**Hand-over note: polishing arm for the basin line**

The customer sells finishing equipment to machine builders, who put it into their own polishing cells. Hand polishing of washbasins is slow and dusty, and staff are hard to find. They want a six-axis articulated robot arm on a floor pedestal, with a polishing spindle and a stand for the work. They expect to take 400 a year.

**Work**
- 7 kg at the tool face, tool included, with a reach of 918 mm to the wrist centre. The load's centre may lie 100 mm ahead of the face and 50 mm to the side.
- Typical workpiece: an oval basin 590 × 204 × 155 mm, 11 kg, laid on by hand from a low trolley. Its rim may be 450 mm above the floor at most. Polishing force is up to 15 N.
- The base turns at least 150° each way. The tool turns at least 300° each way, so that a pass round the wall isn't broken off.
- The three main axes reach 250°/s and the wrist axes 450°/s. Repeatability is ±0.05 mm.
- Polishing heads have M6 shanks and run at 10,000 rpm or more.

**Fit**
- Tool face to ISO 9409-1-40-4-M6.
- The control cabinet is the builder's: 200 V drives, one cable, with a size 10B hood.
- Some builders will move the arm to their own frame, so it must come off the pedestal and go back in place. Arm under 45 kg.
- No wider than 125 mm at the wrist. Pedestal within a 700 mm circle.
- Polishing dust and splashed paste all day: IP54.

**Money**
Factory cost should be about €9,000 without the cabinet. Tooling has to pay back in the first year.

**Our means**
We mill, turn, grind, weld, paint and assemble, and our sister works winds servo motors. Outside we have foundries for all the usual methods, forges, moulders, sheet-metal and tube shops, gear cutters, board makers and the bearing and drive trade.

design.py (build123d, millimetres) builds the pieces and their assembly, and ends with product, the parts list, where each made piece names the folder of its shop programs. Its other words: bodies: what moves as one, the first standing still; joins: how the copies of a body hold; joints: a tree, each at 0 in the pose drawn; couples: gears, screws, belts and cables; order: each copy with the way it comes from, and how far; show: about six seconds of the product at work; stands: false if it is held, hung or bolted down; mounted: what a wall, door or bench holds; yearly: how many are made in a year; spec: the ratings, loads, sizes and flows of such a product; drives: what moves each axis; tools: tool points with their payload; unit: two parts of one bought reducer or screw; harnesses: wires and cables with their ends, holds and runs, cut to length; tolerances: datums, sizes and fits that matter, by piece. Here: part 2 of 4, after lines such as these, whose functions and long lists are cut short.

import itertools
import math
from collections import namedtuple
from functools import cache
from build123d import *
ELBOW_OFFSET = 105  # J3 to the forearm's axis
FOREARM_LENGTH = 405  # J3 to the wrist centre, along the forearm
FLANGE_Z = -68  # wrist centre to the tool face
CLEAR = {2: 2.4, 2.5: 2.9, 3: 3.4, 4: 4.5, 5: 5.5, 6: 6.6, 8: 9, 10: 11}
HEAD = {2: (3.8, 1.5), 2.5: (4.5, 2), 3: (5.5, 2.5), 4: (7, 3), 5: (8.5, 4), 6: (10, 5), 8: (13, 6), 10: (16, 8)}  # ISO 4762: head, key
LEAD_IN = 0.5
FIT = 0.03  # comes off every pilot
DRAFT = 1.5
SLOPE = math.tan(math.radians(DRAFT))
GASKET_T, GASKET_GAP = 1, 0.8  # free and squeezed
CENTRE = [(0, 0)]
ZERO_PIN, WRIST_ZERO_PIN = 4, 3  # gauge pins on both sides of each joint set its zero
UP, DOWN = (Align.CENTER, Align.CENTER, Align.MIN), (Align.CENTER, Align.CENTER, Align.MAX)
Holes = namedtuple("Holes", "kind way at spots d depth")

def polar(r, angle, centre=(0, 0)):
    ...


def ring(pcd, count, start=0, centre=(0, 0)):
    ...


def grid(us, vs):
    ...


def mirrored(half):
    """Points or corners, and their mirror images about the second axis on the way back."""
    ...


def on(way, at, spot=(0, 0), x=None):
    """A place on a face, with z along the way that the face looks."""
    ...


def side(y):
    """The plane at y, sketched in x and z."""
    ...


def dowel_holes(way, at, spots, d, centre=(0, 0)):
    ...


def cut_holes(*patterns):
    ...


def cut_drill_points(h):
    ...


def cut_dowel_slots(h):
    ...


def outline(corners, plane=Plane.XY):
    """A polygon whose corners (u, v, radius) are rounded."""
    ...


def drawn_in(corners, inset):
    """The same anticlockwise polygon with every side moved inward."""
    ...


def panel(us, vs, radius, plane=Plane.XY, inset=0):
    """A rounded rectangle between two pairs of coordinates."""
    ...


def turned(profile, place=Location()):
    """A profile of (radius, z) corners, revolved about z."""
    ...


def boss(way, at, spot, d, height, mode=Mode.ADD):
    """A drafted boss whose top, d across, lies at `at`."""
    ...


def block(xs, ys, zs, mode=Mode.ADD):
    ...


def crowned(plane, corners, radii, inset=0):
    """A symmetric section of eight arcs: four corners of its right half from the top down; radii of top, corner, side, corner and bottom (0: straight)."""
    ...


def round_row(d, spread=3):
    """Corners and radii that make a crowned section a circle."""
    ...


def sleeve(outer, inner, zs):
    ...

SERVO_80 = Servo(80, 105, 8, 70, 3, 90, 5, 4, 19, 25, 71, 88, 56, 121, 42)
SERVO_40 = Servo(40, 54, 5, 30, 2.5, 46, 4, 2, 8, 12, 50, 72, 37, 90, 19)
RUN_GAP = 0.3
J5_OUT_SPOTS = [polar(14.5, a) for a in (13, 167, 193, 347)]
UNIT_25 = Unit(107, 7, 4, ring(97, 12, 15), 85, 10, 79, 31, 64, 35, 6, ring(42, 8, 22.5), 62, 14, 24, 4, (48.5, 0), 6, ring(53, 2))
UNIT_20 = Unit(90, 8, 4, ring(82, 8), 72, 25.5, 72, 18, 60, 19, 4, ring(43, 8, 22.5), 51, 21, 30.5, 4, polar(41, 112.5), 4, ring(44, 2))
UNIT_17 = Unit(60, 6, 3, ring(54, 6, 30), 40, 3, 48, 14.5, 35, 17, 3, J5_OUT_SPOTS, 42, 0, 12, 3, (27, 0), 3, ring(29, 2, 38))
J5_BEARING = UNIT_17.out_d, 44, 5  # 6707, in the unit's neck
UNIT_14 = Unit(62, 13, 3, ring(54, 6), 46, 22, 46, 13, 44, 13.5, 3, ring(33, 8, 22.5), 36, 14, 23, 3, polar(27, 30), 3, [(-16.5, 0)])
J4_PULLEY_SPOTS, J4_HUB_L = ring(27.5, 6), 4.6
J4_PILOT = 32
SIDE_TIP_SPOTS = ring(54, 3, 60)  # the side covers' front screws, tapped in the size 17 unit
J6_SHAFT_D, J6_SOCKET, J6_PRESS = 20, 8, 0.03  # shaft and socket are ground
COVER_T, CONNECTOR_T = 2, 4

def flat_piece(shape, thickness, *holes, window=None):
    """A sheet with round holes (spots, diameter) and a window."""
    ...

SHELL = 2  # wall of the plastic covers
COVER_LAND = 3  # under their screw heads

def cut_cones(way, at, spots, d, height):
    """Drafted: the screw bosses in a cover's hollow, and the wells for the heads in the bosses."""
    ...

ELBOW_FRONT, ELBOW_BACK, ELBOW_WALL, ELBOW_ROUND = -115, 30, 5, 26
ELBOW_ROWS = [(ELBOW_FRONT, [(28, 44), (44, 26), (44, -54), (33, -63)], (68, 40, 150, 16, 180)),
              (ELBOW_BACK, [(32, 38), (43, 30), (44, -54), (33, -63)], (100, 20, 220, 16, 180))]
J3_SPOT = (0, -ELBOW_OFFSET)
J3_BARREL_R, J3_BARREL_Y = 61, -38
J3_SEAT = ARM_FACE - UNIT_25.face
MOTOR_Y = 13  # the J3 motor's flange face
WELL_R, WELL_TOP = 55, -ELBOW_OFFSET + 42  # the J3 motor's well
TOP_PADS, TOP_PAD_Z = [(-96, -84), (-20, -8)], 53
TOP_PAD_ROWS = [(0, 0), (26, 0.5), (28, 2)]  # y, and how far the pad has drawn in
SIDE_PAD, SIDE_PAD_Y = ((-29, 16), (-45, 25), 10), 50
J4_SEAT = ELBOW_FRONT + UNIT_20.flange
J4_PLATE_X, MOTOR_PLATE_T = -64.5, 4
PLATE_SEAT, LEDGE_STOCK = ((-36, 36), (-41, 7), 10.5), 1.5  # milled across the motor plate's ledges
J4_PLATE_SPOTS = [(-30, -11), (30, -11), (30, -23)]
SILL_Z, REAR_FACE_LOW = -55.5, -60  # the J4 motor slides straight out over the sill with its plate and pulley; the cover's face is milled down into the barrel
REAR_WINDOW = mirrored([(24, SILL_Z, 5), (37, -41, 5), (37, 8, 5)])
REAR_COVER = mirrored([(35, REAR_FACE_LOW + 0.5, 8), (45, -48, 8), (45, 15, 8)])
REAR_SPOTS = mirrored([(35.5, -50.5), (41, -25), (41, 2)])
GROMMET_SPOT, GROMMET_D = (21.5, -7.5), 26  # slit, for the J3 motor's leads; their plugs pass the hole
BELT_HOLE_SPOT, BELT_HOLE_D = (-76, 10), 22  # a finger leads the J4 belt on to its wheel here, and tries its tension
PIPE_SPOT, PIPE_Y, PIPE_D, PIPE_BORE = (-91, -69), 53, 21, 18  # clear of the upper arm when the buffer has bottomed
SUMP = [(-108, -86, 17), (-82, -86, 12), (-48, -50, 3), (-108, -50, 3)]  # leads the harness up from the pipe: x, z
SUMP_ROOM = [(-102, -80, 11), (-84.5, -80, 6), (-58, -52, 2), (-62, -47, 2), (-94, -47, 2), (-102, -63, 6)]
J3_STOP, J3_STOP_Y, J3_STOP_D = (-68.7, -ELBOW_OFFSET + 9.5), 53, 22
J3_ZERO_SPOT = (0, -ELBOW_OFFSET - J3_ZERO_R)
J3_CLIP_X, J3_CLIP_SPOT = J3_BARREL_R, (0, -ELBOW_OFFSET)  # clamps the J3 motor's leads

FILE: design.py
NOSE_TOP_SPOTS, NOSE_LOW_SPOTS = [UNIT_20.spots[1], UNIT_20.spots[3]], [(-33, -46), (33, -46)]
J4_SPOTS = [s for s in UNIT_20.spots if s not in NOSE_TOP_SPOTS]
ELBOW_HOLES = {
    "motor pilot": Holes("seat", "-Y", MOTOR_Y, [J3_SPOT], SERVO_80.pilot, 5),
    "J3 room": Holes("room", "+Y", SIDE_PAD_Y + 1, [J3_SPOT], UNIT_25.od + 2, SIDE_PAD_Y + 1 - J3_SEAT),
    "J3 seat": Holes("seat", "+Y", J3_SEAT, [J3_SPOT], UNIT_25.spigot, UNIT_25.back + 0.5),
    "J3": Holes("tap", "+Y", J3_SEAT, [(u, v - ELBOW_OFFSET) for u, v in UNIT_25.spots], 4, 8.5),
    "motor": Holes("tap", "-Y", MOTOR_Y, ring(SERVO_80.pcd, 4, 45, J3_SPOT), 5, 9.5),
    "J3 dowel": dowel_holes("+Y", J3_SEAT, [UNIT_25.dowel_spot], UNIT_25.dowel, J3_SPOT),
    "J3 stop": Holes("tap", "+Y", J3_STOP_Y, [J3_STOP], 10, 27.5),
    "J3 zero": Holes("ream", "+Y", J3_STOP_Y, [J3_ZERO_SPOT], ZERO_PIN, 6),
    "J4 zero": Holes("ream", "-Z", SUMP[0][1], [(-89, 0)], ZERO_PIN, 4),
    "belt": Holes("room", "+Y", SIDE_PAD_Y, [BELT_HOLE_SPOT], BELT_HOLE_D, 12),
    "clip": Holes("tap through", "+X", J3_CLIP_X, [J3_CLIP_SPOT], 4, J3_BARREL_R - WELL_R + 0.5),
    "pipe way": Holes("flat", "+Y", PIPE_Y, [PIPE_SPOT], PIPE_BORE, 22),
    "pipe": Holes("seat", "+Y", PIPE_Y, [PIPE_SPOT], PIPE_D, 13),
    "J4 room": Holes("room", "-X", ELBOW_FRONT, CENTRE, UNIT_20.od + 0.5, UNIT_20.flange),
    "J4 seat": Holes("seat", "-X", J4_SEAT, CENTRE, UNIT_20.spigot, 11),
    "J4": Holes("tap through", "-X", J4_SEAT, UNIT_20.spots, 4, 11),
    "J4 dowel": dowel_holes("-X", J4_SEAT, [(UNIT_20.dowel_spot[0], -UNIT_20.dowel_spot[1])], UNIT_20.dowel),
    "nose": Holes("tap", "-X", ELBOW_FRONT, NOSE_LOW_SPOTS, 4, 10),
    "motor plate": Holes("tap through", "+X", J4_PLATE_X, J4_PLATE_SPOTS, 4, 9),
    "cover": Holes("tap", "+X", ELBOW_BACK, REAR_SPOTS, 3, 6.5),
}


def elbow_loft(front, back, inset=0):
    """The housing's skin between two stations, rounded over at the top rear."""
    with BuildPart() as part:
        loft([crowned(Plane.YZ.offset(x), corners, radii, inset) for x, corners, radii in ELBOW_ROWS])
        loft([outline([(front, -80), (back, -80), (back, 21 - inset - drop, 10), (-4, 44 - inset - drop, ELBOW_ROUND), (front, 62)], side(y)) for y, drop in ((-55, 5), (0, 0), (55, 5))], mode=Mode.INTERSECT)
    return part.part


@cache
def elbow_body():
    with BuildPart() as part:
        add(elbow_loft(ELBOW_FRONT - 1, ELBOW_BACK))
        add(turned([(0, J3_BARREL_Y), (J3_BARREL_R - 1, J3_BARREL_Y, 2), (J3_BARREL_R, 0), (J3_BARREL_R - 6, J3_SEAT), (0, J3_SEAT)], on("+Y", 0, J3_SPOT, "+Z")))
        for xs in TOP_PADS:  # equipment pads, left undrilled
            loft([panel(xs, (34, TOP_PAD_Z), 1.5, side(y), inset) for y, inset in [(-y, inset) for y, inset in TOP_PAD_ROWS[:0:-1]] + TOP_PAD_ROWS], ruled=True)
        for way in (-1, 1):
            loft([panel(*SIDE_PAD, side(way * y), inset) for y, inset in ((40, -1.8), (SIDE_PAD_Y - 1.5, -1.5), (SIDE_PAD_Y, 0))], ruled=True)
        loft([outline(drawn_in(SUMP, inset), side(y)) for y, inset in ((-6, 0.2), (0, 0), (41, 1.1))], ruled=True)
        boss("+Y", PIPE_Y, PIPE_SPOT, PIPE_D + 9, 14)
        boss("+Y", SIDE_PAD_Y, BELT_HOLE_SPOT, BELT_HOLE_D + 6, 8)
        for spot, d, top, back in ((J3_STOP, J3_STOP_D, J3_STOP_Y, 20), ((J3_STOP[0] + 7, J3_STOP[1] - 1), J3_STOP_D, J3_SEAT - 1, 20), (J3_ZERO_SPOT, 12, J3_STOP_Y, 6)):  # stop, its web, zero pin
            boss("+Y", top, spot, d, top)
            boss("-Y", -back, spot, d + 2 * SLOPE * (top - back), back)
    return part.part


def well_section(y, grow=0):
    with BuildSketch(side(y)) as sketch:
        with Locations(J3_SPOT):
            Circle(WELL_R + grow)
        with Locations((0, WELL_TOP + grow)):
            Rectangle(200, 50, align=(Align.CENTER, Align.MIN), mode=Mode.SUBTRACT)
    return sketch.sketch


@cache
def elbow_room():
    with BuildPart() as part:
        add(elbow_loft(J4_SEAT + 11, ELBOW_BACK - 6, ELBOW_WALL))
        extrude(well_section(0, ELBOW_WALL), 60, both=True, mode=Mode.SUBTRACT)
        boss("-Y", 26, J3_SPOT, 109, 30, Mode.SUBTRACT)
        extrude(outline(SUMP_ROOM, side(8)), 27, dir=(0, 1, 0))
        for ys in ((-55, -26), (26, 55)):  # ledges for the motor plate, lands for the cover's screws
            extrude(panel(ys, (-30, -4), 4, Plane.YZ.offset(J4_PLATE_X + LEDGE_STOCK)), -9 - LEDGE_STOCK, mode=Mode.SUBTRACT)
        for spot in REAR_SPOTS:
            boss("-X", ELBOW_BACK - 12, spot, 7.5, 8, Mode.SUBTRACT)
        extrude(outline(REAR_WINDOW, Plane.YZ.offset(ELBOW_BACK - 14)), 14)
    return part.part


def motor_well(floor=MOTOR_Y, mouth=-60):
    with BuildPart() as part:
        extrude(well_section(floor), floor - mouth)
        with Locations(on("+Y", 0, J3_SPOT)):
            Cylinder(SERVO_80.pilot / 2 - 2, J3_SEAT, align=UP)
    return part.part


def make_elbow_housing():
    with BuildPart() as part:
        add(elbow_body())
        add(elbow_room(), mode=Mode.SUBTRACT)
        add(motor_well(), mode=Mode.SUBTRACT)
        extrude(panel(*PLATE_SEAT, Plane.YZ.offset(J4_PLATE_X)), 2 * LEDGE_STOCK, mode=Mode.SUBTRACT)
        block((ELBOW_BACK, J3_BARREL_R), (-SIDE_PAD_Y, SIDE_PAD_Y), (REAR_FACE_LOW, 0), Mode.SUBTRACT)
        cut_holes(*ELBOW_HOLES.values())
        cut_drill_points(ELBOW_HOLES["J4 zero"])
    return part.part


def make_elbow_cover():
    return flat_piece(outline(REAR_COVER), COVER_T, (REAR_SPOTS, CLEAR[3]), ([GROMMET_SPOT], GROMMET_D))


def make_elbow_gasket():
    return flat_piece(outline(REAR_COVER), GASKET_T, (REAR_SPOTS, CLEAR[3]), window=outline(REAR_WINDOW))


PIPE_L = 64  # carries the harness past the upper arm
PIPE_PROFILE = [(PIPE_BORE / 2 + 0.4, 0), (PIPE_D / 2 - 0.4, 0), (PIPE_D / 2 - FIT, 0.4), (PIPE_D / 2 - FIT, PIPE_L - 0.4), (PIPE_D / 2 - 0.4, PIPE_L),
                (PIPE_BORE / 2 + 0.4, PIPE_L), (PIPE_BORE / 2, PIPE_L - 0.4), (PIPE_BORE / 2, 0.4)]


def make_guide_pipe():
    return turned(PIPE_PROFILE)


# HTD 3M belts and pulleys (bought)
BELT_PITCH, BELT_BACK, BELT_LAND, TOOTH_DEPTH = 3, 0.8, 0.38, 1.2
Belt = namedtuple("Belt", "driven driver centres width flanges")
J4_BELT, J5_BELT = Belt(40, 24, 33.6, 6, 1), Belt(22, 22, 117, 6, 2)
PULLEY_RIM = 1
J4_PULLEY_X = J4_SEAT + UNIT_20.tail
J4_SHAFT_L = J4_PLATE_X + MOTOR_PLATE_T - J4_PULLEY_X
J4_MOTOR_SPOT = (0, -J4_BELT.centres)
J4_PLATE = mirrored([(21, -54, 3), (21, -39, 2), (35.5, -39, 3), (35.5, -2, 3), (12, -2, 2), (12, -13, 6)])  # notched clear of the liner's mouth
BRIDGE = mirrored([(9, -10.5, 2), (12, -12, 2), (22, -12, 3), (22, -2, 3), (8, 10.5, 4)])
BRIDGE_SPOTS, BRIDGE_HOLE = [(-17, -7), (17, -7)], 16  # the bridge grips the wrist's harness on the J4 axis; the plugs pass its hole
POST_SPOTS, POST_L, POST_AF = [(27, -34), *BRIDGE_SPOTS], 55, 7
BELT_SLOT = 4  # travel of the motor plates
J4_PLATE_HOLES = {
    "motor": Holes("tap through", "+Z", MOTOR_PLATE_T, ring(SERVO_40.pcd, 2, 135, J4_MOTOR_SPOT), 4, MOTOR_PLATE_T),
    "posts": Holes("tap through", "+Z", MOTOR_PLATE_T, POST_SPOTS, 4, MOTOR_PLATE_T),
}


def pitch_r(teeth):
    return teeth * BELT_PITCH / (2 * math.pi)


def make_pulley(teeth, belt, hollow=False):
    r, length = pitch_r(teeth) - BELT_LAND, belt.width + 2 * PULLEY_RIM
    with BuildPart() as part:
        with BuildSketch():
            Circle(r)
            with PolarLocations(r - 0.3, teeth):
                Circle(TOOTH_DEPTH - 0.25, mode=Mode.SUBTRACT)
        extrude(amount=length)
        Cylinder(r + 1.5, 0.7, align=UP)
        if belt.flanges == 1:  # on opposite sides of the two wheels, with a lead-in, so that the motor's wheel slides into the belt
            add(turned([(r - PULLEY_RIM, length), (r + 0.2, length), (r + 0.2, length - PULLEY_RIM - 0.2)]), mode=Mode.SUBTRACT)
        else:
            with Locations((0, 0, length)):
                Cylinder(r + 1.5, 0.7, align=DOWN)
        if hollow:
            cut_holes(Holes("room", "+Z", length, CENTRE, UNIT_20.bore, length), Holes("drill", "+Z", length, J4_PULLEY_SPOTS, 3.1, length))
        else:
            cut_holes(Holes("room", "+Z", length, CENTRE, SERVO_40.shaft, length), Holes("drill", "+X", r, [(0, length / 2)], 3, r))
    return part.part


def make_belt(belt):
    with BuildPart() as part:
        with BuildSketch(Plane.XY.offset(PULLEY_RIM)):
            for grow, mode in ((BELT_BACK, Mode.ADD), (-BELT_LAND, Mode.SUBTRACT)):
                big, small = pitch_r(belt.driven) + grow, pitch_r(belt.driver) + grow
                angle, far = math.degrees(math.acos((big - small) / belt.centres)), (belt.centres, 0)
                with BuildLine():
                    ThreePointArc(polar(big, angle), (-big, 0), polar(big, -angle))
                    Line(polar(big, -angle), polar(small, -angle, far))
                    ThreePointArc(polar(small, -angle, far), polar(small, 0, far), polar(small, angle, far))
                    Line(polar(small, angle, far), polar(big, angle))
                make_face(mode=mode)
            for way in (angle, -angle):  # teeth of the free spans; those in the wheels are left out
                start, end = Vector(polar(big - 0.35, way)), Vector(polar(small - 0.35, way, far))
                with Locations(*[start + (end - start).normalized() * BELT_PITCH * k for k in range(3, round(belt.centres / BELT_PITCH) - 2)]):
                    Circle(TOOTH_DEPTH - 0.35)
        extrude(amount=belt.width)
    return part.part


def motor_plate(shape, motor, spots, slot_angle, holes):
    with BuildPart() as part:
        with BuildSketch():
            add(shape)
            with Locations(motor):
                Circle(SERVO_40.pilot / 2 + 0.15, mode=Mode.SUBTRACT)
            with Locations(*spots):
                SlotCenterToCenter(BELT_SLOT, CLEAR[4], rotation=slot_angle, mode=Mode.SUBTRACT)
        extrude(amount=MOTOR_PLATE_T)
        cut_holes(*holes.values())
    return part.part


def make_j4_motor_plate():
    return motor_plate(outline(J4_PLATE), J4_MOTOR_SPOT, J4_PLATE_SPOTS, 90, J4_PLATE_HOLES)


def make_harness_bridge():
    return flat_piece(outline(BRIDGE), COVER_T, (BRIDGE_SPOTS, CLEAR[4]), (CENTRE, BRIDGE_HOLE))


NOSE_END, NOSE_D = -152, 75
NOSE_ROWS = [ELBOW_ROWS[0], (-132, [(28, 38), (39, 26), (40, -44), (31, -52)], (54, 38, 90, 20, 90)), (NOSE_END, *round_row(NOSE_D))]
NOSE_SCREW_X = -129  # floor of the two upper scallops
SEAL = 60, 70, 7  # lip seal on the forearm tube
NOSE_HOLES = {
    "pilot": Holes("seat", "+X", ELBOW_FRONT, CENTRE, UNIT_20.body, 11),
    "J4 heads": Holes("flat", "+X", ELBOW_FRONT, J4_SPOTS, 8, 4.5),
    "screws": Holes("drill", "+X", ELBOW_FRONT, NOSE_TOP_SPOTS + NOSE_LOW_SPOTS, CLEAR[4], 15),
    "way": Holes("room", "-X", NOSE_END, CENTRE, SEAL[0] + 3, 27),
    "seal": Holes("seat", "-X", NOSE_END, CENTRE, SEAL[1], SEAL[2]),
    "low heads": Holes("flat", "-X", NOSE_END, NOSE_LOW_SPOTS, 8, 29),
}


@cache
def nose_body():
    with BuildPart() as part:
        loft([crowned(Plane.YZ.offset(x), corners, radii) for x, corners, radii in NOSE_ROWS])
    return part.part


def scallop(spot):
    with BuildSketch(Plane.YZ.offset(NOSE_SCREW_X)) as sketch:
        SlotCenterPoint(Vector(spot) * 1.1, spot, 8.5)
    return sketch.sketch


def make_nose():
    with BuildPart() as part:
        add(nose_body())
        for spot in NOSE_TOP_SPOTS:
            extrude(scallop(spot), NOSE_SCREW_X - NOSE_END, dir=(-1, 0, 0), mode=Mode.SUBTRACT)
        cut_holes(*NOSE_HOLES.values())
    return part.part


# The forearm tube runs along z from the J4 output.
J4_FACE = J4_SEAT - UNIT_20.face
TUBE_L, TUBE_D, TUBE_BORE, TUBE_WALL, COLLAR_D, COLLAR_L = 81, 70, 52, 9, 74, 9
TUBE_STEP = J4_FACE - NOSE_END + 1
J4_LINER = 19, 1, 71  # tube diameter, wall, length
LINER_BUSH = J4_LINER[0] - 2 * J4_LINER[1] + 0.06, 14, 5  # in both its ends, where the wires bear: diameter, bore, length
FORE_SPOTS, FORE_DOWEL = grid((-24, 24), (-19.5, 19.5)), [(0, 31)]
TUBE_PROFILE = [(J4_LINER[0] / 2 + FIT, -2.5), ((J4_PILOT - FIT) / 2 - LEAD_IN, -2.5), ((J4_PILOT - FIT) / 2, -2), ((J4_PILOT - FIT) / 2, 0), (SEAL[0] / 2 - 1, 0), (SEAL[0] / 2, 2.5),
                (SEAL[0] / 2, TUBE_STEP), (TUBE_D / 2 - LEAD_IN, TUBE_STEP), (TUBE_D / 2, TUBE_STEP + LEAD_IN), (TUBE_D / 2, TUBE_L - COLLAR_L - 1), (COLLAR_D / 2, TUBE_L - COLLAR_L + 1),
                (COLLAR_D / 2, TUBE_L - LEAD_IN), (COLLAR_D / 2 - LEAD_IN, TUBE_L), (TUBE_BORE / 2 + LEAD_IN, TUBE_L), (TUBE_BORE / 2, TUBE_L - LEAD_IN), (TUBE_BORE / 2, TUBE_WALL), (J4_LINER[0] / 2 + FIT, TUBE_WALL)]
TUBE_HOLES = {
    "J4": Holes("drill", "-Z", 0, UNIT_20.out_spots, CLEAR[4], TUBE_WALL),
    "forearm": Holes("tap", "+Z", TUBE_L, FORE_SPOTS, 5, 11),
    "dowel": Holes("ream", "+Z", TUBE_L, FORE_DOWEL, 4, 6),
    "J4 dowels": dowel_holes("-Z", 0, UNIT_20.out_dowels, UNIT_20.out_dowel),
    "zero": Holes("ream", "-Y", -TUBE_D / 2, [(0, TUBE_STEP + 8)], ZERO_PIN, 4),
}


def make_forearm_tube():
    with BuildPart() as part:
        revolve(outline(TUBE_PROFILE, Plane.XZ), Axis.Z)
        cut_holes(*TUBE_HOLES.values())
        cut_drill_points(TUBE_HOLES["zero"])
    return part.part


def make_j4_liner():
    d, wall, length = J4_LINER
    return sleeve(d, d - 2 * wall, (0, length))


# ---------------------------------------------------------------- forearm and J5 drive
# The origin is the wrist centre.
FORK_R, FORK_Y, SLOT_Y, SLOT_END = 33, 40, 29.3, 95
SLOT_FLARE = [(SLOT_Y, FORK_R - 3.5), (SLOT_Y + 3.5, FORK_R + 2)]  # y, z: the J6 unit's rim clears the cheeks until J5 is 6 degrees past its limits
FLARE_XS = 20, 50
FORE_WAIST, FORE_END = 158, FOREARM_LENGTH + J4_FACE - TUBE_L
FORE_ROWS = [(FORE_WAIST, [(38, FORK_R), (FORK_Y, FORK_R - 2), (FORK_Y, 2 - FORK_R), (38, -FORK_R)], (600, 3, 0, 3, 600)),
             (185, [(28, 29), (FORK_Y, 19), (FORK_Y, -19), (28, -29)], (60, 30, 0, 30, 60)), (FORE_END, *round_row(COLLAR_D, 8))]
FORE_ROOM = [(SLOT_END - 10, 5), (156, 5), (176, 14)]  # x and corner radius
FORE_ROOM_Y, FORE_ROOM_Z = 34, 27.5
NEAR_WINDOW = (96, 171), (-21, 21), 6
J5_MOTOR_SPOT = (J5_BELT.centres, 0)
MOTOR_WINDOW = (J5_BELT.centres - 22, J5_BELT.centres + 31), (-21, 21), 4
J5_PLATE = (J5_BELT.centres - 47, J5_BELT.centres + 45), (-20.5, 20.5), 9
J5_PLATE_SPOTS = [(J5_BELT.centres - 39, 0), *grid([J5_BELT.centres + 37], (-5, 5))]  # the first midway between the belt's spans
SIDE_SPOTS = grid((81, 153), (-26.5, 26.5)) + [(178, 0)]
FILLER_SPOTS = [(70, 20), (70, -20)]
FORK_CLIP_SPOT, FORE_POST_SPOT, FORE_POST_L = (81, 4), (164, -14), 35
FORE_EARTH_SPOTS = [(81, -15), (66, -7)]  # the earth wire from the inlet, and the one on to the wrist
# The tube's screws bear on hardened washers, on seats that a disc cutter back-faces through the cable way
FORE_CORE_D, FORE_WAY_D, FORE_SPIGOT_H = 40, 46, 3
FORE_SEAT_X, FORE_WASHER, SEAT_CUTTER = FORE_ROOM[-1][0] + 2, (10, 5.3, 1), (38, 4)
SEAT_CENTRES = [polar(math.hypot(*spot) + FORE_WASHER[0] / 2 + 0.5 - SEAT_CUTTER[0] / 2, math.degrees(math.atan2(spot[1], spot[0]))) for spot in FORE_SPOTS]
# A lug on the wrist's far cheek runs round the fork's nose and meets a pad squarely, 2 degrees past each limit
J5_STOP_ANGLE, J5_LUG_W, J5_LUG_R, J5_LUG_Y, J5_PAD = 122, 10, 34.5, 34.5, (9.5, 5.5, 2.5)
J5_ZERO_SPOT = polar(29, 210)  # under the near cover's gasket
STUB_BEARING = 35, 47, 7  # 6807
FORE_HOLES = {
    "J5 seat": Holes("seat", "+Y", FORK_Y, CENTRE, UNIT_17.od, UNIT_17.flange),
    "J5 way": Holes("room", "+Y", FORK_Y - UNIT_17.flange, CENTRE, UNIT_17.body + 0.5, 6),
    "J5": Holes("tap through", "+Y", FORK_Y - UNIT_17.flange, UNIT_17.spots, 3, 5.5),
    "J5 dowel": Holes("ream", "+Y", FORK_Y - UNIT_17.flange, [UNIT_17.dowel_spot], UNIT_17.dowel, 5.5),
    "zero": Holes("ream", "-Y", -FORK_Y, [J5_ZERO_SPOT], WRIST_ZERO_PIN, 11.5),
    "motor plate": Holes("tap through", "+Y", FORK_Y, J5_PLATE_SPOTS + [FORE_POST_SPOT], 4, 11.5),
    "far cover": Holes("tap", "+Y", FORK_Y, SIDE_SPOTS, 3, 6),
    "bearing": Holes("seat", "-Y", -FORK_Y, CENTRE, STUB_BEARING[1], 12),
    "near cover": Holes("tap", "-Y", -FORK_Y, SIDE_SPOTS + SIDE_TIP_SPOTS, 3, 6),
    "filler": Holes("drill", "-Y", -FORK_Y, FILLER_SPOTS, CLEAR[3], 11.5),
    "clip": Holes("tap through", "-Y", -FORK_Y, [FORK_CLIP_SPOT], 4, 11.5),
    "earth": Holes("tap through", "-Y", -FORK_Y, FORE_EARTH_SPOTS, 4, 11.5),
    "way": Holes("room", "+X", FORE_END + FORE_SPIGOT_H, CENTRE, FORE_WAY_D, FORE_END + FORE_SPIGOT_H - FORE_ROOM[-1][0] + 0.5),
    "tube": Holes("drill", "+X", FORE_END, FORE_SPOTS, CLEAR[5], FORE_END - FORE_SEAT_X),
    "screw seats": Holes("room", "+X", FORE_SEAT_X, SEAT_CENTRES, *SEAT_CUTTER),
}
FORE_DOWEL_SLOT = Holes("room", "+X", FORE_END, FORE_DOWEL, TUBE_HOLES["dowel"].d, 7)


@cache
def forearm_body():
    with BuildPart() as part:
        waist = crowned(Plane.YZ, *FORE_ROWS[0][1:])
        with BuildSketch(Plane.YZ):  # the fork's round end
            add(crowned(Plane.XY, *FORE_ROWS[0][1:]))
            split(bisect_by=Plane.XZ)
        revolve(axis=Axis.Y, revolution_arc=180)
        extrude(waist, FORE_WAIST, dir=(1, 0, 0))
        for rows in zip(FORE_ROWS, FORE_ROWS[1:]):  # the flat sides taper with the covers' tails and seat their gaskets; then the neck
            loft([crowned(Plane.YZ.offset(x), corners, radii) for x, corners, radii in rows], ruled=True)
    return part.part


def forearm_room(reach=0):
    """The fork's gap, the motor bay and its windows."""
    with BuildPart() as part:
        extrude(panel((-FORK_R - 10 - reach, SLOT_END), (-SLOT_Y, SLOT_Y), 4), FORK_R + 3, both=True)
        for way in (-1, 1):
            flare = [(way * y, way * z) for y, z in SLOT_FLARE] + [(-way * y, way * z) for y, z in SLOT_FLARE[::-1]]
            extrude(outline(flare, Plane.YZ.offset(FLARE_XS[0])), FLARE_XS[1] - FLARE_XS[0], dir=(1, 0, 0))
            with BuildSketch(side(SLOT_Y - 1)):  # way of the stop lug
                heel = polar(J5_LUG_W / 2 + J5_PAD[2], way * (90 - J5_STOP_ANGLE))
                toe = polar(47, way * (180 - J5_STOP_ANGLE), heel)
                add(outline([heel, toe, (0, toe[1])][::way]))
                Circle(FORK_R + 0.2, mode=Mode.SUBTRACT)
            extrude(amount=J5_LUG_Y - SLOT_Y + 2, dir=(0, 1, 0))
        loft([panel((-FORE_ROOM_Y, FORE_ROOM_Y), (-FORE_ROOM_Z, FORE_ROOM_Z), radius, Plane.YZ.offset(x)) for x, radius in FORE_ROOM], ruled=True)
        for spot in SIDE_SPOTS[2:4]:  # lands for the covers' screws
            boss("-Y", SLOT_Y, spot, 8, 6, Mode.SUBTRACT)
            boss("+Y", -SLOT_Y, spot, 8, 6, Mode.SUBTRACT)
        extrude(panel(*NEAR_WINDOW, Plane.XZ), FORK_Y + reach)
        extrude(panel(*MOTOR_WINDOW, Plane.XZ), -FORK_Y - reach)
        with Locations(on("+X", FORE_WAIST)):
            Cylinder(FORE_CORE_D / 2, FORE_END + FORE_SPIGOT_H + reach - FORE_WAIST, align=UP)
    return part.part


def make_forearm():
    with BuildPart() as part:
        add(forearm_body())
        with Locations(on("+X", FORE_END)):
            Cylinder((TUBE_BORE - FIT) / 2, FORE_SPIGOT_H, align=UP)
        chamfer(part.edges().sort_by(Axis.X)[-1], LEAD_IN)
        add(forearm_room(), mode=Mode.SUBTRACT)
        cut_holes(*FORE_HOLES.values())
        cut_dowel_slots(FORE_DOWEL_SLOT)
    return part.part


def make_j5_stop_pad():
    with BuildPart() as part:
        Box(*J5_PAD)
    return part.part


FILLER_X, FILLER_PLAY, SCOOP_Y, SCOOP_R = 58, 0.9, 25, 22
FILLER_WALL = 2.8  # it runs on from the scoop to both cheeks, and shuts the motor bay
SCOOP = [(-FORK_R - 2, SLOT_END - 2), (-22, 76), (-9, 68), (9, 68), (22, 76), (FORK_R + 2, SLOT_END - 2)]  # z and how far back the crotch lies
FILLER_HOLES = Holes("drill", "-Y", -SLOT_Y, FILLER_SPOTS, 2.3, 8.5)  # for thread-forming screws


def scoop(grow=0):
    y, radius, front = SCOOP_Y + grow, SCOOP_R + grow, FILLER_X - 25
    with BuildPart() as part:
        loft([outline([(front, -y - 1), (x + grow, -y, radius), (x + grow, y, radius), (front, y + 1)], Plane.XY.offset(z)) for z, x in SCOOP])
    return part.part


def filler_moulding():
    """The scooped crotch of the fork; it comes out to let a driver reach the forearm's screws."""
    inside, back = FILLER_X + FILLER_WALL, SLOT_END - FILLER_PLAY
    with BuildPart() as part:
        loft([crowned(Plane.YZ.offset(x), *FORE_ROWS[0][1:], inset) for x, inset in ((FILLER_X, 0), (back, 0.4))])
        extrude(outline([(FILLER_X, -SLOT_Y), (back, 0.4 - SLOT_Y, 4), (back, SLOT_Y - FILLER_PLAY - 0.4, 4), (FILLER_X, SLOT_Y - FILLER_PLAY)]), FORK_R + 3, both=True, mode=Mode.INTERSECT)
        with BuildPart(mode=Mode.SUBTRACT):
            extrude(outline([(inside, 4 - FORK_R), (back, 2.6 - FORK_R), (back, FORK_R - 2.6), (inside, FORK_R - 4)], Plane.XZ), FORK_Y, both=True)
            add(scoop(FILLER_WALL), mode=Mode.SUBTRACT)
            for x, z in FILLER_SPOTS:  # ribs for the screws
                extrude(outline([(FILLER_X, z - 2.9), (x + 3, z - 2.5, 2), (x + 3, z + 2.5, 2), (FILLER_X, z + 2.9)], Plane.XZ), FORK_Y, dir=(0, -1, 0), mode=Mode.SUBTRACT)
        add(scoop(), mode=Mode.SUBTRACT)
    return part.part


def make_fork_filler():
    with BuildPart() as part:
        add(filler_moulding())
        cut_holes(FILLER_HOLES)
        cut_drill_points(FILLER_HOLES)
    return part.part


J5_PLATE_HOLES = {"motor": Holes("tap through", "+Z", MOTOR_PLATE_T, ring(SERVO_40.pcd, 2, 45, J5_MOTOR_SPOT), 4, MOTOR_PLATE_T)}
J5_PULLEY_Y = FORK_Y + MOTOR_PLATE_T + 0.3


def make_j5_motor_plate():
    return motor_plate(panel(*J5_PLATE), J5_MOTOR_SPOT, J5_PLATE_SPOTS, 0, J5_PLATE_HOLES)


SIDE_R, SIDE_END, SIDE_TAIL, SIDE_H = 31, 184, 19, 14.5
SIDE_ROWS = [(0, 0), (5, 1.2), (10, 5), (13, 10), (SIDE_H, 15)]  # height and how far the outline has drawn in
SIDE_ROOM = [(0, SHELL), (4.4, 3.1), (8.7, 6.5), (11.2, 10.8), (SIDE_H - SHELL, 15.3)]
BADGE_SPOTS = [(18, 0), (156, 0)]
ZERO_RIB_D, ZERO_RIB_BORE = 8, 4.6  # a bow inside the rim presses the gasket all round the fork's gauge-pin hole


def side_section(z, inset):
    r, end, tail = SIDE_R - inset, SIDE_END - 1.4 * inset, SIDE_TAIL - 0.4 * inset
    with BuildSketch(Plane.XY.offset(z)) as sketch:
        with BuildLine():
            ThreePointArc((0, r), (-r, 0), (0, -r))
            Polyline((0, -r), (FORE_WAIST, -r), (end, -tail), (end, tail), (FORE_WAIST, r), (0, r))
        make_face()
        fillet(sketch.vertices().group_by(Axis.X)[-1], 4)
    return sketch.sketch


def side_cover_room():
    with BuildPart() as part:
        loft([side_section(*row) for row in SIDE_ROOM])
        cut_cones("-Z", 0, SIDE_SPOTS + SIDE_TIP_SPOTS, 9.2, SIDE_H)
        with BuildPart(mode=Mode.SUBTRACT):
            boss("-Z", 0, J5_ZERO_SPOT, ZERO_RIB_D, SIDE_H)
            cut_cones("+Z", SIDE_H, [J5_ZERO_SPOT], ZERO_RIB_BORE, SIDE_H)
    return part.part


def make_side_cover():
    with BuildPart() as part:
        loft([side_section(*row) for row in SIDE_ROWS])
        add(side_cover_room(), mode=Mode.SUBTRACT)
        cut_cones("-Z", COVER_LAND - GASKET_GAP, SIDE_SPOTS + SIDE_TIP_SPOTS, 6, SIDE_H)
        cut_holes(Holes("drill", "+Z", SIDE_H, SIDE_SPOTS + SIDE_TIP_SPOTS, CLEAR[3], SIDE_H), Holes("flat", "+Z", SIDE_H, BADGE_SPOTS, 7, 0.7))
    return part.part


def make_side_gasket():
    with BuildPart() as part:
        with BuildSketch():
            add(side_section(0, 0))
            add(side_section(0, 4), mode=Mode.SUBTRACT)
            with Locations(*SIDE_SPOTS, *SIDE_TIP_SPOTS):
                Circle(4.8)
                Circle(CLEAR[3] / 2, mode=Mode.SUBTRACT)
            with Locations(J5_ZERO_SPOT):
                Circle(ZERO_RIB_D / 2 + 0.2)
            add(side_section(0, 0), mode=Mode.INTERSECT)
        extrude(amount=GASKET_T)
    return part.part


# ---------------------------------------------------------------- wrist and J6 drive
# The origin is the wrist centre; the tool points along -z.
WRIST_Y, WRIST_TOP, WRIST_END = 28, 31, -44
WRIST_ROWS = [(WRIST_TOP, 22.5, 19, 26.5, 200), (12, 28.5, 23.5, 26, 200), (-8, 30.5, 25, 25, 160), (-28, 26.5, 21.5, 21.5, 60)]  # z, corner x, x and y where the corner begins, crown
WRIST_CAST_Y = 30.5  # the cheeks are milled from this
STATOR_D, STATOR_BORE, STATOR_ZS = 40, 27, (-18, 10)  # frameless motor
STATOR_FLAT, STATOR_SCREW_SPOT = 19.5, (0, -14)  # it slides in on heat paste and a set screw holds it, so it comes out to free the J5 screws
CHANNEL = (-5.5, 5.5), (-25.5, -15), 3  # the harness passes the stator here; PTFE tape lines it
LEAD_ANGLE, LEAD_GROOVE_D, LEAD_Z = 25, 6, STATOR_ZS[1] + 1  # the stator's leads pass outside the brake in a groove of the bore
LEAD_GROOVE, LEAD_SPOT = polar(STATOR_D / 2, LEAD_ANGLE), polar(STATOR_D / 2 + 1.1, LEAD_ANGLE)
CAP_SPOTS = grid((-17, 17), (-23, 23))
SHIELD_SPOTS, SHIELD_DOWEL = grid((-18, 18), [-15]), [(10.5, -23.5)]
WRIST_EARTH_SPOTS = grid((-18, 18), [15])  # the earth wire from the forearm, and the spindle's
STUB_SPOTS, STUB_BORE, STUB_PILOT, STUB_FLANGE = [polar(14, a) for a in (50, 130, 230, 310)], 20, 1.5, 46
J5_FACE = FORK_Y - UNIT_17.face

WRIST_HOLES = {
    "stator": Holes("seat", "+Z", WRIST_TOP, CENTRE, STATOR_D, WRIST_TOP - STATOR_ZS[0]),
    "cap": Holes("tap", "+Z", WRIST_TOP, CAP_SPOTS, 3, 8),
    "shield": Holes("tap", "+Z", WRIST_TOP, SHIELD_SPOTS + WRIST_EARTH_SPOTS, 3, 7),
    "lead groove": Holes("flat", "+Z", WRIST_TOP, [LEAD_GROOVE], LEAD_GROOVE_D, WRIST_TOP - LEAD_Z + 3.5),
    "shield dowel": dowel_holes("+Z", WRIST_TOP, SHIELD_DOWEL, 3),
    "J6 seat": Holes("seat", "-Z", WRIST_END, CENTRE, UNIT_14.spigot, UNIT_14.back + 0.5),
    "J6": Holes("tap", "-Z", WRIST_END, UNIT_14.spots, 3, 7.5),
    "J6 dowel": dowel_holes("-Z", WRIST_END, [(UNIT_14.dowel_spot[0], -UNIT_14.dowel_spot[1])], UNIT_14.dowel),
    "J6 zero": Holes("ream", "+Y", J5_LUG_Y, [(0, (WRIST_END - J5_LUG_R) / 2)], WRIST_ZERO_PIN, 4),
    "J5 room": Holes("room", "+Y", WRIST_Y, CENTRE, UNIT_17.body + 1.5, 3),
    "J5 pilot": Holes("seat", "+Y", WRIST_Y - 3, CENTRE, UNIT_17.out_d, WRIST_Y - 3 - J5_FACE),
    "J5": Holes("drill", "+Y", J5_FACE, J5_OUT_SPOTS, CLEAR[3], 4),
    "J5 dowels": Holes("ream", "+Y", J5_FACE, UNIT_17.out_dowels, UNIT_17.out_dowel, 8),
    "J5 zero": Holes("ream", "-Y", -WRIST_Y, [(-J5_ZERO_SPOT[1], J5_ZERO_SPOT[0])], WRIST_ZERO_PIN, 4),
    "stub pilot": Holes("seat", "-Y", -WRIST_Y, CENTRE, STUB_FLANGE, STUB_PILOT),
    "stub way": Holes("room", "-Y", STUB_PILOT - WRIST_Y, CENTRE, STUB_BORE, 12),
    "J5 heads": Holes("flat", "-Y", -WRIST_Y, J5_OUT_SPOTS, 5.8, WRIST_Y + J5_FACE - 3),
    "stub": Holes("tap through", "-Y", STUB_PILOT - WRIST_Y, STUB_SPOTS, 3, 12.5),
    "stator screw": Holes("tap through", "-Y", STUB_PILOT - WRIST_Y, [STATOR_SCREW_SPOT], 3, WRIST_Y - STUB_PILOT - STATOR_FLAT),
}
WRIST_CORE_D = 35
J5_SHIM = 38, J5_BEARING[0] + 0.1, (UNIT_17.top, FORK_Y - WRIST_HOLES["J5 pilot"].at)  # picked to suit: with it the wrist holds the 6707's inner ring on its shoulder


@cache
def wrist_body():
    with BuildPart() as part:
        sections = [crowned(Plane.XY.offset(z), [(a, WRIST_CAST_Y - 1), (x, b), (x, -b), (a, 1 - WRIST_CAST_Y)], (200, 12, crown, 12, 200)) for z, x, a, b, crown in WRIST_ROWS]
        loft([*sections, crowned(Plane.XY.offset(WRIST_END), *round_row(UNIT_14.od, 8))])
    return part.part


def wrist_room(reach=0):
    with BuildPart() as part:
        with Locations((0, 0, WRIST_END - reach)):
            Cylinder(WRIST_CORE_D / 2, WRIST_TOP - WRIST_END + 2 * reach, align=UP)
        extrude(panel(*CHANNEL), WRIST_TOP + reach)
    return part.part


def make_wrist_body():
    with BuildPart() as part:
        add(wrist_body())
        block((-40, 40), (-WRIST_Y, WRIST_Y), (WRIST_END - 1, WRIST_TOP + 1), Mode.INTERSECT)
        block((-J5_LUG_W / 2, J5_LUG_W / 2), (WRIST_Y - 1, J5_LUG_Y), (WRIST_END, -J5_LUG_R))
        add(wrist_room(), mode=Mode.SUBTRACT)
        cut_holes(*WRIST_HOLES.values())
    return part.part


# The stub shaft runs along z from the floor of its pilot; its flange shuts the driver's ways to the J5 screws
STUB_L, STUB_FLANGE_T, STUB_SHOULDER = 12, 2.2, 3.5
STUB_JOURNAL = STUB_BEARING[0] + 0.015  # m5, for a 6807 of C3 clearance: both cheeks share the wrist's side load, either way
STUB_PROFILE = [(STUB_BORE / 2 + 1, 0), ((STUB_FLANGE - FIT) / 2 - 0.3, 0), ((STUB_FLANGE - FIT) / 2, 0.3), ((STUB_FLANGE - FIT) / 2, STUB_FLANGE_T), (19, STUB_FLANGE_T), (19, STUB_SHOULDER),
                (STUB_JOURNAL / 2, STUB_SHOULDER), (STUB_JOURNAL / 2, STUB_L - 0.3), (STUB_JOURNAL / 2 - 0.3, STUB_L),
                (STUB_BORE / 2 + 0.5, STUB_L), (STUB_BORE / 2, STUB_L - 0.5), (STUB_BORE / 2, 1)]
STUB_LINER = STUB_BORE + 0.06, STUB_BORE - 2, (-1, STUB_L + 2)  # the harness slides in it
STUB_HOLES = {"screws": Holes("drill", "+Z", STUB_L, STUB_SPOTS, CLEAR[3], STUB_L), "heads": Holes("flat", "+Z", STUB_L, STUB_SPOTS, 5.8, 3)}


def make_stub_shaft():
    with BuildPart() as part:
        revolve(outline(STUB_PROFILE, Plane.XZ), Axis.Z)
        cut_holes(*STUB_HOLES.values())
    return part.part


# The end shield is centred by a spigot in the stator's bore, dowelled, and screwed down metal to metal.
SHIELD, SHIELD_T, SPIGOT_H = ((-23, 23), (-WRIST_Y, WRIST_Y), 5), 4, 2
SHIELD_TOP, SPIGOT_Z = WRIST_TOP + SHIELD_T, WRIST_TOP - SPIGOT_H
ROTOR_BEARING, LINER_BEARING = (J6_SHAFT_D, 27, 4), (10, 15, 4)  # 6704, and 6700 in the shaft's end
# Rotor shaft: a collar between reducer and magnets, two flats for the brake disc, a shoulder for the bearing
SHAFT_ZS, SHAFT_COLLAR_ZS = (WRIST_END + UNIT_14.tail - J6_SOCKET + 0.5, SHIELD_TOP + 6), (WRIST_END + UNIT_14.tail, STATOR_ZS[0] + 2)
SHAFT_BORE, SHAFT_COLLAR_D, MAGNET_SEAT_D, SHAFT_FLATS, FLATS_Z = 13, 25, 22, 20.4, 11
SHAFT_PROFILE = [(SHAFT_BORE / 2, SHAFT_ZS[0]), (J6_SHAFT_D / 2 - 0.4, SHAFT_ZS[0]), (J6_SHAFT_D / 2, SHAFT_ZS[0] + 1), (J6_SHAFT_D / 2, SHAFT_COLLAR_ZS[0]),
                 (SHAFT_COLLAR_D / 2, SHAFT_COLLAR_ZS[0]), (SHAFT_COLLAR_D / 2, SHAFT_COLLAR_ZS[1]), (MAGNET_SEAT_D / 2, SHAFT_COLLAR_ZS[1]), (MAGNET_SEAT_D / 2, SPIGOT_Z - 0.3), (MAGNET_SEAT_D / 2 - 0.3, SPIGOT_Z),
                 (J6_SHAFT_D / 2, SPIGOT_Z), (J6_SHAFT_D / 2, SHAFT_ZS[1] - 0.6), (J6_SHAFT_D / 2 - 0.3, SHAFT_ZS[1]),
                 (LINER_BEARING[1] / 2 + 0.3, SHAFT_ZS[1]), (LINER_BEARING[1] / 2, SHAFT_ZS[1] - 0.3), (LINER_BEARING[1] / 2, SHAFT_ZS[1] - LINER_BEARING[2]), (SHAFT_BORE / 2, SHAFT_ZS[1] - LINER_BEARING[2])]
BRAKE_ZS, BRAKE_SPOTS, BRAKE_SUNK, BRAKE_PLUG = (12, SPIGOT_Z), ring(34, 4, 45), 2.7, (3.6, 4.7, 3.1)
HEADER_X, HEADER_TOP, HEADER_W = 17.7, SHIELD_TOP + 1.5, 4.8  # the brake's socket stands up through the shield, across from the stator's leads
SHIELD_WINDOWS = [((HEADER_X - 3, HEADER_X + 3), (2, 11.5), 2.5), ((-HEADER_X - 3, 3 - HEADER_X), (-4.5, 4.5), 2.5), (CHANNEL[0], (CHANNEL[1][0], -18), CHANNEL[2])]
WRIST_BUSH_SPOT = (0, sum(SHIELD_WINDOWS[-1][1]) / 2)
READER_SPOTS, READER_FOOT = [(0.5, 22.5), (8, 22.5)], 4.6
READER_SOCKET = (-9.5, 13, SHIELD_TOP + 12)
CODE_RING_D, RING_SCREW_Z = 27, SHIELD_TOP + 3.8
SHROUD_TOP, SHROUD_HOLE = SHAFT_ZS[1] + 2, 9  # the reader's case covers the ring
SHIELD_HOLES = {
    "way": Holes("room", "-Z", SPIGOT_Z, CENTRE, 24.5, SHIELD_T + SPIGOT_H),
    "bearing": Holes("seat", "-Z", SPIGOT_Z, CENTRE, ROTOR_BEARING[1], ROTOR_BEARING[2]),
    "screws": Holes("drill", "-Z", WRIST_TOP, CAP_SPOTS + SHIELD_SPOTS + WRIST_EARTH_SPOTS, CLEAR[3], SHIELD_T),
    "dowel": Holes("ream", "-Z", WRIST_TOP, SHIELD_DOWEL, 3, SHIELD_T + 0.5),
    "brake": Holes("drill", "-Z", SPIGOT_Z, BRAKE_SPOTS, CLEAR[2.5], SHIELD_T + SPIGOT_H),
    "brake heads": Holes("flat", "+Z", SHIELD_TOP, BRAKE_SPOTS, 5, BRAKE_SUNK),
    "reader": Holes("tap through", "+Z", SHIELD_TOP, READER_SPOTS, 2.5, SHIELD_T),
}


def make_rotor_shaft():
    with BuildPart() as part:
        revolve(outline(SHAFT_PROFILE, Plane.XZ), Axis.Z)
        with BuildSketch(Plane.XY.offset(FLATS_Z)):
            Circle(SHAFT_COLLAR_D / 2)
            Rectangle(SHAFT_FLATS, 2 * SHAFT_COLLAR_D, mode=Mode.SUBTRACT)
        extrude(amount=SPIGOT_Z - FLATS_Z, mode=Mode.SUBTRACT)
    return part.part


def make_end_shield():
    with BuildPart() as part:
        extrude(panel(*SHIELD, Plane.XY.offset(WRIST_TOP)), SHIELD_T)
        with Locations((0, 0, SPIGOT_Z)):
            Cylinder((STATOR_D - FIT) / 2, SPIGOT_H, align=UP)
        chamfer(part.edges().sort_by(Axis.Z)[0], LEAD_IN)
        for window in SHIELD_WINDOWS:
            extrude(panel(*window), SHIELD_TOP, mode=Mode.SUBTRACT)
        cut_holes(*SHIELD_HOLES.values())
    return part.part


def make_j6_stator():
    with BuildPart() as part:
        add(sleeve(STATOR_D - FIT, STATOR_BORE, STATOR_ZS))
        cut_holes(Holes("flat", "-Y", -STATOR_D / 2, [STATOR_SCREW_SPOT], 3.2, STATOR_D / 2 - STATOR_FLAT))
        with Locations((*LEAD_GROOVE, LEAD_Z)):  # the leads' outlet
            Cylinder(LEAD_GROOVE_D / 2 - 0.3, 3, align=DOWN)
    return part.part


def make_j6_brake():
    with BuildPart() as part:
        add(sleeve(STATOR_D - 0.5, 25, BRAKE_ZS))
        add(sleeve(29, 20, (BRAKE_ZS[0] + 1.7, BRAKE_ZS[0] + 4.3)), mode=Mode.SUBTRACT)
        cut_holes(Holes("drill", "+Z", SPIGOT_Z, BRAKE_SPOTS, 2.5, 6))
        half = BRAKE_PLUG[1] / 2 + 0.6  # a keyed socket on a post
        block((-HEADER_X - 1, HEADER_W / 2 - HEADER_X), (-half, half), (SPIGOT_Z, HEADER_TOP))
        block((-HEADER_X - HEADER_W / 2, HEADER_W / 2 - HEADER_X), (-half, half), (WRIST_TOP + 0.3, HEADER_TOP))
        with Locations((-HEADER_X, 0, HEADER_TOP)):
            Box(*BRAKE_PLUG, align=DOWN, mode=Mode.SUBTRACT)
    return part.part


def make_j6_brake_disc():
    """It floats on the shaft's flats."""
    with BuildPart() as part:
        with Locations((0, 0, BRAKE_ZS[0])):
            Cylinder(12.2, 10, align=UP)
        add(sleeve(28.4, 23, (BRAKE_ZS[0] + 2, BRAKE_ZS[0] + 4)))
        with BuildSketch():
            Circle(MAGNET_SEAT_D / 2 + FIT)
            Rectangle(SHAFT_FLATS + 2 * FIT, SHAFT_COLLAR_D, mode=Mode.INTERSECT)
        extrude(amount=SPIGOT_Z, mode=Mode.SUBTRACT)
    return part.part


def make_j6_code_ring():
    """Its hub keeps the bearing on the shaft's shoulder."""
    with BuildPart() as part:
        add(sleeve(CODE_RING_D, J6_SHAFT_D + FIT, (SHIELD_TOP + 0.5, SHAFT_ZS[1])))
        add(sleeve(MAGNET_SEAT_D, J6_SHAFT_D + FIT, (SPIGOT_Z + ROTOR_BEARING[2], SHAFT_ZS[1])))
        cut_holes(Holes("drill", "+Y", CODE_RING_D / 2, [(0, RING_SCREW_Z)], 3, 5))
    return part.part


def make_j6_reader():
    r = CODE_RING_D / 2 + 0.6
    with BuildPart() as part:
        with Locations((0, 0, SHIELD_TOP)):
            Cylinder(r + 1, SHROUD_TOP - SHIELD_TOP, align=UP)
        block((-11.5, 10.5), (9, 25.2), (SHIELD_TOP, SHIELD_TOP + READER_FOOT))
        x, y, z = READER_SOCKET
        block((x - 2, x + 4.5), (y + 2, 18), (SHIELD_TOP, z))
        block((x - 4.5, x + 4.5), (y, 18), (z - 2.5, z + 2.5))
        with Locations(READER_SOCKET):
            Box(7.8, 6, 3.4, mode=Mode.SUBTRACT)
        cut_holes(Holes("room", "-Z", SHIELD_TOP, CENTRE, 2 * r, SHROUD_TOP - SHIELD_TOP - 1.2), Holes("drill", "+Z", SHROUD_TOP, CENTRE, SHROUD_HOLE, 2),
                  Holes("drill", "+Z", SHIELD_TOP + READER_FOOT, READER_SPOTS, CLEAR[2.5], READER_FOOT))
    return part.part


# A sloping skirt, a ledge, and a top block with bevelled edges: z and how far x and y have drawn in
CAP_SKIRT, CAP_BLOCK = [(SHIELD_TOP, 0, 0), (43, 0.4, 1), (49, 0.8, 5)], [(49, 1.6, 6.2), (53.5, 1.9, 6.5), (57, 4.5, 12.5)]
CAP_LAND, CAP_WALL = 4, 1.8
CAP_RIB_XS, CAP_RIB_W, CAP_RIB_H = range(-10, 11, 5), 1.8, 13


def cap_shape(wall=0):
    (x0, x1), (y0, y1), radius = SHIELD
    with BuildPart() as part:
        for rows in (CAP_SKIRT, CAP_BLOCK):
            loft([panel((x0 + a, x1 - a), (y0 + b, y1 - b), radius, Plane.XY.offset(z - wall * min(b / CAP_SKIRT[-1][2], 1)), wall) for z, a, b in rows], ruled=True)
    return part.part


def wrist_cap_room():
    with BuildPart() as part:
        add(cap_shape(CAP_WALL))
        cut_cones("-Z", SHIELD_TOP, CAP_SPOTS, 9, 25)
    return part.part


def make_wrist_cap():
    with BuildPart() as part:
        add(cap_shape())
        with BuildSketch(Plane.XY.offset(SHIELD_TOP)):  # fins on the skirt
            with Locations(*grid(CAP_RIB_XS, [0])):
                Rectangle(CAP_RIB_W, 2 * WRIST_Y - 0.4)
        extrude(amount=CAP_RIB_H, taper=DRAFT)
        add(wrist_cap_room(), mode=Mode.SUBTRACT)
        cut_cones("-Z", SHIELD_TOP + CAP_LAND, CAP_SPOTS, 6, 25)
        cut_cones("-Z", SHIELD_TOP, CAP_SPOTS, CLEAR[3], CAP_LAND)
    return part.part


def make_cap_gasket():
    (_, x), (_, y), _ = SHIELD
    land_x, land_y = (v - 4.5 for v in CAP_SPOTS[-1])
    with BuildSketch() as window:
        RectangleRounded(2 * (x - SHELL), 2 * land_y, 1.5)
        RectangleRounded(2 * land_x, 2 * (y - SHELL), 1.5)
    return flat_piece(panel(*SHIELD), GASKET_T, (CAP_SPOTS, CLEAR[3]), window=window.sketch)


# Tool face to ISO 9409-1-40-4-M6
FLANGE_D, FLANGE_PILOT, FLANGE_SPOTS, FLANGE_DOWEL = 50, 25, ring(40, 4, 45), [(20, 0)]
DOWEL_POSITION = 0.025  # the zone in which pilot and dowel hole lie, on both sides of the tool face
J6_FACE = WRIST_END - UNIT_14.face
PILOT_FLOOR, SPIGOT_TOP = FLANGE_Z + 6.2, J6_FACE + 5.5  # the spigot centres it in the reducer's output
LINER_Z, LINER_STOP_D = PILOT_FLOOR + 1.3, 8.5  # the liner stands on a shoulder, and its top runs in the rotor shaft's bearing
J6_LINER = LINER_BEARING[0], 0.5, SHAFT_ZS[1] - LINER_Z  # tube diameter, wall, length
FLANGE_PROFILE = [(FLANGE_PILOT / 2 + 0.3, FLANGE_Z), (FLANGE_D / 2 - LEAD_IN, FLANGE_Z), (FLANGE_D / 2, FLANGE_Z + LEAD_IN), (FLANGE_D / 2, J6_FACE),
                  ((UNIT_14.bore - FIT) / 2, J6_FACE), ((UNIT_14.bore - FIT) / 2, SPIGOT_TOP - LEAD_IN), ((UNIT_14.bore - FIT) / 2 - LEAD_IN, SPIGOT_TOP),
                  (J6_LINER[0] / 2 + FIT + LEAD_IN, SPIGOT_TOP), (J6_LINER[0] / 2 + FIT, SPIGOT_TOP - LEAD_IN), (J6_LINER[0] / 2 + FIT, LINER_Z), (LINER_STOP_D / 2, LINER_Z),
                  (LINER_STOP_D / 2, PILOT_FLOOR + LEAD_IN), (LINER_STOP_D / 2 + LEAD_IN, PILOT_FLOOR), (FLANGE_PILOT / 2, PILOT_FLOOR), (FLANGE_PILOT / 2, FLANGE_Z + 0.3)]
FLANGE_HOLES = {
    "J6": Holes("drill", "-Z", FLANGE_Z, UNIT_14.out_spots, CLEAR[3], J6_FACE - FLANGE_Z),
    "J6 heads": Holes("flat", "-Z", FLANGE_Z, UNIT_14.out_spots, 5.8, 5.5),
    "tool": Holes("tap through", "-Z", FLANGE_Z, FLANGE_SPOTS, 6, J6_FACE - FLANGE_Z),
    "dowel": Holes("ream", "-Z", FLANGE_Z, FLANGE_DOWEL, 6, 6),
    "J6 dowel": dowel_holes("+Z", J6_FACE, UNIT_14.out_dowels, UNIT_14.out_dowel),
    "zero": Holes("ream", "+Y", FLANGE_D / 2, [(0, FLANGE_Z + 6.5)], WRIST_ZERO_PIN, 4),
}


def make_tool_flange():
    with BuildPart() as part:
        revolve(outline(FLANGE_PROFILE, Plane.XZ), Axis.Z)
        cut_holes(*FLANGE_HOLES.values())
        cut_drill_points(FLANGE_HOLES["zero"])
    return part.part


def make_j6_liner():
    d, wall, length = J6_LINER
    return sleeve(d, d - 2 * wall, (0, length))


# ---------------------------------------------------------------- tool
TOOL_D, TOOL_BORE, SPINDLE_Z, SPINDLE_END, SPINDLE_W = 53, 18, -97, -168, 56
SPINDLE_SPOTS = ring(44, 4)
# The wrist is too short for a lead to twist a turn each way. A capsule slip ring on the spindle's back takes J6's travel; a tube up the liner stays its core against the wrist
RING_ROOM_D, RING_ROOM_TOP, SPINDLE_PILOT_H, TERMINAL_ROOM = 27, FLANGE_Z - 2, 5, (20, 16)
SLIP_RING_D, SLIP_RING_TOP, SLIP_CORE_D, SLIP_CORE_L = 22, SPINDLE_Z + 26, 7.8, 22
STAY_Z = SLIP_RING_TOP + 4
STAY_TUBE = 7, 1, SHROUD_TOP + 2 - STAY_Z  # tube diameter, wall, length
NOSE_RINGS = -196, -207  # seams of its bearing caps
ARBOR_ZS, TIP_Z, HEAD_D, SHANK_D = (-237, -217), -256, 30, 6
TOOL_PROFILE = [(RING_ROOM_D / 2 + 0.3, SPINDLE_Z), (TOOL_D / 2 - LEAD_IN, SPINDLE_Z), (TOOL_D / 2, SPINDLE_Z + LEAD_IN), (TOOL_D / 2, FLANGE_Z - LEAD_IN), (TOOL_D / 2 - LEAD_IN, FLANGE_Z), ((FLANGE_PILOT - FIT) / 2, FLANGE_Z),
                ((FLANGE_PILOT - FIT) / 2, FLANGE_Z + 2.5), ((FLANGE_PILOT - FIT) / 2 - LEAD_IN, FLANGE_Z + 3), (TOOL_BORE / 2, FLANGE_Z + 3),
                (TOOL_BORE / 2, RING_ROOM_TOP + 1), (TOOL_BORE / 2 + 1, RING_ROOM_TOP), (RING_ROOM_D / 2, RING_ROOM_TOP), (RING_ROOM_D / 2, SPINDLE_Z + 0.3)]
TOOL_HOLES = {
    "flange": Holes("drill", "-Z", SPINDLE_Z, FLANGE_SPOTS, CLEAR[6], FLANGE_Z - SPINDLE_Z),
    "flange heads": Holes("flat", "-Z", SPINDLE_Z, FLANGE_SPOTS, 10.5, 21),
    "spindle": Holes("tap", "-Z", SPINDLE_Z, SPINDLE_SPOTS, 4, 10),
    "dowel": Holes("ream", "+Z", FLANGE_Z, FLANGE_DOWEL, 6, 8),
}


def make_tool_adapter():
    with BuildPart() as part:
        revolve(outline(TOOL_PROFILE, Plane.XZ), Axis.Z)
        cut_holes(*TOOL_HOLES.values())
    return part.part


def make_spindle_motor():
    with BuildPart() as part:
        with BuildSketch(Plane.XY.offset(SPINDLE_END)) as section:
            Rectangle(SPINDLE_W, SPINDLE_W)
            chamfer(section.vertices(), 9)
        extrude(amount=SPINDLE_Z - SPINDLE_END)
        chamfer(part.edges().group_by(Axis.Z)[0] + part.edges().group_by(Axis.Z)[-1], 1.5)
        with BuildSketch(Plane.XY.offset(SPINDLE_END + 7)):  # flutes between the end shields
            with PolarLocations(SPINDLE_W / 2, 4):
                Rectangle(2, 1.2)
            with PolarLocations(SPINDLE_W / 2 + 5, 4, 45):
                Rectangle(3, 8)
        extrude(amount=SPINDLE_Z - SPINDLE_END - 14, mode=Mode.SUBTRACT)
        with BuildSketch(Plane.XY.offset(SPINDLE_END + 6.4), Plane.XY.offset(SPINDLE_Z - 7)):  # their seams
            Rectangle(SPINDLE_W + 2, SPINDLE_W + 2)
            add(offset(section.sketch_local, -0.5, kind=Kind.INTERSECTION, mode=Mode.PRIVATE), mode=Mode.SUBTRACT)
        extrude(amount=0.6, mode=Mode.SUBTRACT)
        add(sleeve(RING_ROOM_D - FIT, SLIP_RING_D, (SPINDLE_Z, SPINDLE_Z + SPINDLE_PILOT_H)))
        cut_holes(Holes("room", "+Z", SPINDLE_Z, CENTRE, *TERMINAL_ROOM))
        cut_holes(Holes("drill", "-Z", SPINDLE_END, SPINDLE_SPOTS, CLEAR[4], 80), Holes("flat", "-Z", SPINDLE_END, SPINDLE_SPOTS, 7.6, 9), Holes("room", "-Z", SPINDLE_END, CENTRE, 25, 53))
    return part.part


def make_slip_ring_case():
    with BuildPart() as part:
        with Locations((0, 0, SPINDLE_Z)):
            Cylinder((SLIP_RING_D - FIT) / 2, SLIP_RING_TOP - SPINDLE_Z, align=UP)
        cut_holes(Holes("room", "+Z", SLIP_RING_TOP, CENTRE, SLIP_CORE_D + 0.1, SLIP_CORE_L + RUN_GAP))
    return part.part


def make_slip_ring_core():
    d, wall, _ = STAY_TUBE
    with BuildPart() as part:
        with Locations((0, 0, STAY_Z)):
            Cylinder(SLIP_CORE_D / 2, STAY_Z - SLIP_RING_TOP + SLIP_CORE_L, align=DOWN)
            Cylinder(d / 2 - wall - FIT, d, align=UP)
    return part.part


def make_stay_tube():
    d, wall, length = STAY_TUBE
    return sleeve(d, d - 2 * wall, (0, length))


def make_spindle_nose():
    with BuildPart() as part:
        add(turned([(6.05, SPINDLE_END), (16, SPINDLE_END), (15, ARBOR_ZS[1] + 10), (12.5, ARBOR_ZS[1] + 0.5), (6.05, ARBOR_ZS[1] + 0.5)]))
        for z in NOSE_RINGS:
            add(sleeve(34, 28.5, (z, z + 1)), mode=Mode.SUBTRACT)
    return part.part


def make_spindle_rotor():
    low, high = ARBOR_ZS
    return turned([(0, SPINDLE_END + 51), (12, SPINDLE_END + 51), (12, SPINDLE_END + 0.5), (6, SPINDLE_END + 0.5), (6, high), (12, high), (12, low + 2), (10, low), (SHANK_D / 2, low), (SHANK_D / 2, high), (0, high)])


def make_polishing_head():
    return turned([(0, TIP_Z), (HEAD_D / 2, TIP_Z, 7), (HEAD_D / 2, ARBOR_ZS[0], 8), (SHANK_D / 2, ARBOR_ZS[0]), (SHANK_D / 2, ARBOR_ZS[0] + 12), (0, ARBOR_ZS[0] + 12)])


# ---------------------------------------------------------------- standard parts
CLIP_W, CLIP_T, CLIP_BEND, CLIP_HOLE = 9, 0.8, 1, 4.4  # the steel band, without its lining
CLIP_TAB = 2 * CLIP_T + 0.2
BUSH_PRESS = 0.5  # rubber bushes are this much larger than their holes
POST_THREAD = 8
WEDGE_T, SPRING_T = 1.8, 0.9  # lock washers at the large motors' shaft ends and the small motors' flanges


@cache
def make_screw(d, length):
    """ISO 4762"""
    head, key = HEAD[d]
    with BuildPart() as part:
        Cylinder(head / 2, d, align=UP)
        Cylinder(d / 2, length, align=DOWN)
        with BuildSketch(Plane.XY.offset(d)):
            RegularPolygon(key / 2, 6, major_radius=False)
        extrude(amount=-0.55 * d, mode=Mode.SUBTRACT)
    return part.part
